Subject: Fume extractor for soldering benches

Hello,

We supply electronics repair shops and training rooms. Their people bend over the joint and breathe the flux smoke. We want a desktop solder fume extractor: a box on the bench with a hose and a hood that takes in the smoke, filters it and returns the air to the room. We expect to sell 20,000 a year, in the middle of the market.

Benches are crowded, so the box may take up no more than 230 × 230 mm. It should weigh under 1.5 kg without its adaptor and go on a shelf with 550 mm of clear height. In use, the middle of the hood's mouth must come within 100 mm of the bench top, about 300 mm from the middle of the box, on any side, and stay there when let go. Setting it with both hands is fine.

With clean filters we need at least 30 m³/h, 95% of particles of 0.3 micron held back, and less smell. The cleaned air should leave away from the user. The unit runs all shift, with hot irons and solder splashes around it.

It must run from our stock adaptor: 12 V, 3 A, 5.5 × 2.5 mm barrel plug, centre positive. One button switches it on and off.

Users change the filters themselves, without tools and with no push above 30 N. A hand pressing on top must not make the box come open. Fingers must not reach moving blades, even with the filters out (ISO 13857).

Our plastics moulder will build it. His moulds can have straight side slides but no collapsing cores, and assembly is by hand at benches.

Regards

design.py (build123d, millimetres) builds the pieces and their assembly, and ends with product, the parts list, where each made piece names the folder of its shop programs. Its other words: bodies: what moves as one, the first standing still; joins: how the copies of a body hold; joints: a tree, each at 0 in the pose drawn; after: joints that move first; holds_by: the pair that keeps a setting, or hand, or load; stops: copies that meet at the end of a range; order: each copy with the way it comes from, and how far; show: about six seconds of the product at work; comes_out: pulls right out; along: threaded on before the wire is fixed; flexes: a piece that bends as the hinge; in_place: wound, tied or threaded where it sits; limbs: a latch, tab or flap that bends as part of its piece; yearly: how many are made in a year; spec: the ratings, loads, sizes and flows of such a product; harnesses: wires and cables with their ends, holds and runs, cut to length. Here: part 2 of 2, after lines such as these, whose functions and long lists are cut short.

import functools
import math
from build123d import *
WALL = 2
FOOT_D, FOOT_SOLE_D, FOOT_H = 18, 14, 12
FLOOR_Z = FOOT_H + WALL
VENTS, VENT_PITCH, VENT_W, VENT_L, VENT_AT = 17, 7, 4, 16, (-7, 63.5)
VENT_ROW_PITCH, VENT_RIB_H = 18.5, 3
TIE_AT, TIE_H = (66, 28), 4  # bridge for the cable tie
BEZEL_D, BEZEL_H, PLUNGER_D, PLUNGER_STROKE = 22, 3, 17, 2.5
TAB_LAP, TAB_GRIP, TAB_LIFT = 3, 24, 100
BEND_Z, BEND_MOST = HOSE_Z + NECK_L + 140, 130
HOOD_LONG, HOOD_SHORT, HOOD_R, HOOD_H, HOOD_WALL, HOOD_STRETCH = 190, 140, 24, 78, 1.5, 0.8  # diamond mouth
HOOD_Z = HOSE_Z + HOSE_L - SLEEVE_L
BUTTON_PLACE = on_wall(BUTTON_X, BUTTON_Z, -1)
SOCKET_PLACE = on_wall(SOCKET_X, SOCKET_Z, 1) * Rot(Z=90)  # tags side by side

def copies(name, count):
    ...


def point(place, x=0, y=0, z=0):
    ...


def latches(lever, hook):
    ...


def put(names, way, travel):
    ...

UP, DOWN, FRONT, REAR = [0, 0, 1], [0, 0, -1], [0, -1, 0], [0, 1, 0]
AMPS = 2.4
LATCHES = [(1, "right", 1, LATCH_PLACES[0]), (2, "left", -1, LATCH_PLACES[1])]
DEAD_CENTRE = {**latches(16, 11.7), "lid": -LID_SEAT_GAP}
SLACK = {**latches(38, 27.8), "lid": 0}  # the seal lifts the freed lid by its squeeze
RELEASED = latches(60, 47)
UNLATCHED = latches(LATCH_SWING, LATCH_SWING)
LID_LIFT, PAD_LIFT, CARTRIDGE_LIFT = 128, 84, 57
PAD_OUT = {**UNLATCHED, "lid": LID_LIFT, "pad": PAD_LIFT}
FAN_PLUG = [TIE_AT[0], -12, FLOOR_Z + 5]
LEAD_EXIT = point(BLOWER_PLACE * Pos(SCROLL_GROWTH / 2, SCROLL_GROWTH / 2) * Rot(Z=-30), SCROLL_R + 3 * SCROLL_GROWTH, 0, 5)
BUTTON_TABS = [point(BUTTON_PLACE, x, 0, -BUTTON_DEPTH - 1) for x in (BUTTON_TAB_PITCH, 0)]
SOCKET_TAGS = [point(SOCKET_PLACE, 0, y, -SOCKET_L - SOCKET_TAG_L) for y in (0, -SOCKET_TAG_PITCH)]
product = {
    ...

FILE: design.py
    "harnesses": [
        # Soldered to the socket and sleeved on the bench; its plug and receptacles pass the socket's hole and nut.
        {"name": "Supply", "after": "Blower nut-2",
         "ends": {"socket": {"on": "DC socket-1", "by": "solder", "at": SOCKET_TAGS[0], "out": FRONT, "pins": dict(zip(("pin", "sleeve"), SOCKET_TAGS))},
                  "switch": {"on": "Button switch-1", "by": "spade 2.8", "at": BUTTON_TABS[1], "out": REAR, "pins": dict(zip(("C", "NO"), BUTTON_TABS))},
                  "fan": {"by": "JST SM 2", "at": FAN_PLUG, "out": REAR, "row": UP, "mates": "Blower lead.plug"}},
         "holds": {"tie": {"tie": "Body-1", "at": [*TIE_AT, FLOOR_Z + TIE_H + 2], "along": REAR}},
         "runs": [["socket", 45, "tie"], ["tie", 85, "switch"], ["tie", 30, "fan"]],
         "wires": [["+12V", "socket.pin", "switch.C", "AWG22 red", AMPS],
                   ["+12V switched", "switch.NO", "fan.1", "AWG22 orange", AMPS],
                   ["GND", "fan.2", "socket.sleeve", "AWG22 black", AMPS]]},
        {"name": "Blower lead", "after": "Blower nut-2",
         "ends": {"motor": {"on": "Blower casing-1", "by": "lead", "at": LEAD_EXIT, "out": [0.87, -0.5, 0], "row": UP},
                  "plug": {"by": "JST SM 2", "at": FAN_PLUG, "out": FRONT, "row": UP, "mates": "Supply.fan"}},
         "runs": [["motor", 50, "plug"]],
         "wires": [["+12V switched", "plug.1", "motor.1", "AWG24 red", AMPS], ["GND", "motor.2", "plug.2", "AWG24 black", AMPS]]},
    ],
    "spec": {
        # A plug-in 12 V 3 A adaptor with its own current limit feeds the socket
        "volts": 12, "watts": 29, "size": [203, 180, 784], "grams": 1060,
        "mates": [["Body-1", "holes 148.5"], ["DC socket-1", "DC barrel plug 5.5 x 2.5"]],  # the blower's ears, the adaptor's plug
        "flows": [{"of": "air", "bar": 0.0045, "in": [0, 0, HOOD_Z + HOOD_H - 10], "out": point(Pos(*VENT_AT), 0, VENT_ROW_PITCH / 2, FOOT_H + WALL / 2)}],
        "loads": [{"joint": "right lever", "newtons": 30}],
    },
    "order": [
        {"put": ["Body-1"]},
        put(copies("Foot", 4) + copies("Foot washer", 4), DOWN, 20),
        put(copies("Foot screw", 4), DOWN, 25),
        *[step for n, _, way, _ in LATCHES for step in (
            {"group": f"latch {n}", "steps": [
                {"put": [f"Latch base-{n}"]},
                put(f"Latch lever-{n}", [way, 0, 0], 20),
                put(f"Latch hook-{n}", [way * 0.9, 0, 0.45], 20),
                put([f"Lever pin-{n}", f"Hook pin-{n}"], [0, -way, 0], 30)]},
            put(f"@latch {n}", [way, 0, 0], 20),
            put([f"Latch screw-{2 * n - 1}", f"Latch screw-{2 * n}"], [-way, 0, 0], 15))],
        put(["Button switch-1", "Button plunger-1"], list(Plane(BUTTON_PLACE).z_dir), 45),
        put("Button nut-1", list(-Plane(BUTTON_PLACE).z_dir), 40),
        put("DC socket-1", list(Plane(SOCKET_PLACE).z_dir), 25),
        put("Socket nut-1", list(-Plane(SOCKET_PLACE).z_dir), 20),
        put(["Blower casing-1", "Blower impeller-1"], UP, 90),
        put(copies("Blower screw", 2), DOWN, 45),
        put(copies("Blower nut", 2), UP, 70),
        {"group": "deck", "steps": [{"put": ["Deck-1"]}, put("Inlet seal-1", DOWN, 10), {"put": ["Deck seal-1"], "in_place": "wound"}]},
        put("@deck", UP, 60),
        put(copies("Deck screw", 4), UP, 60),
        {"group": "carbon layer", "steps": [
            {"put": ["Carbon honeycomb-1"]},
            put("Filter scrim-2", UP, 10),
            put("Carbon filter-1", DOWN, 15),  # poured in as granules
            put("Filter scrim-1", DOWN, 10)]},
        {"group": "cartridge", "steps": [
            {"put": ["Cartridge frame-1"]},
            put("HEPA filter-1", DOWN, 35),
            put("@carbon layer", DOWN, 20),
            {"put": copies("Pleat potting", 2), "in_place": "poured"},
            put(copies("Pull tab", 2), UP, 20),
            {"put": ["Foam band-1"], "in_place": "wound"}]},
        put("@cartridge", UP, 50),
        put("Filter pad-1", UP, 20),
        {"group": "lid", "steps": [{"put": ["Lid-1"]}, put("Collar-1", UP, 10), put(copies("Collar screw", 3), DOWN, 35), put(copies("Lid seal", 4), DOWN, 30)]},
        put("@lid", UP, 30),  # with the latches open
        put("Hose-1", UP, 30),
        put("Hood-1", UP, 25),
    ],
    "show": [
        *[{"move": pose, "seconds": 0.15} for pose in (DEAD_CENTRE, SLACK, RELEASED, UNLATCHED)],
        {"move": PAD_OUT, "seconds": 0.8},
        {"move": {"right tab": TAB_LIFT, "left tab": TAB_LIFT, "cartridge": CARTRIDGE_LIFT}, "seconds": 0.7},
        {"move": {"right tab": 0, "left tab": 0, "cartridge": 0}, "seconds": 0.5},
        {"move": {"lid": 0, "pad": 0}, "seconds": 0.6},
        *[{"move": pose, "seconds": 0.15} for pose in (RELEASED, SLACK, DEAD_CENTRE, {**latches(0, 0), "lid": 0})],
        {"move": {"bend": BEND_MOST}, "seconds": 1.2},
        {"move": {"button": PLUNGER_STROKE}, "seconds": 0.2},
        {"move": {"button": PLUNGER_STROKE / 2}, "seconds": 0.1},  # latched on
        {"move": {"impeller": 2160}, "seconds": 1.5, "steady": True},
    ],
}
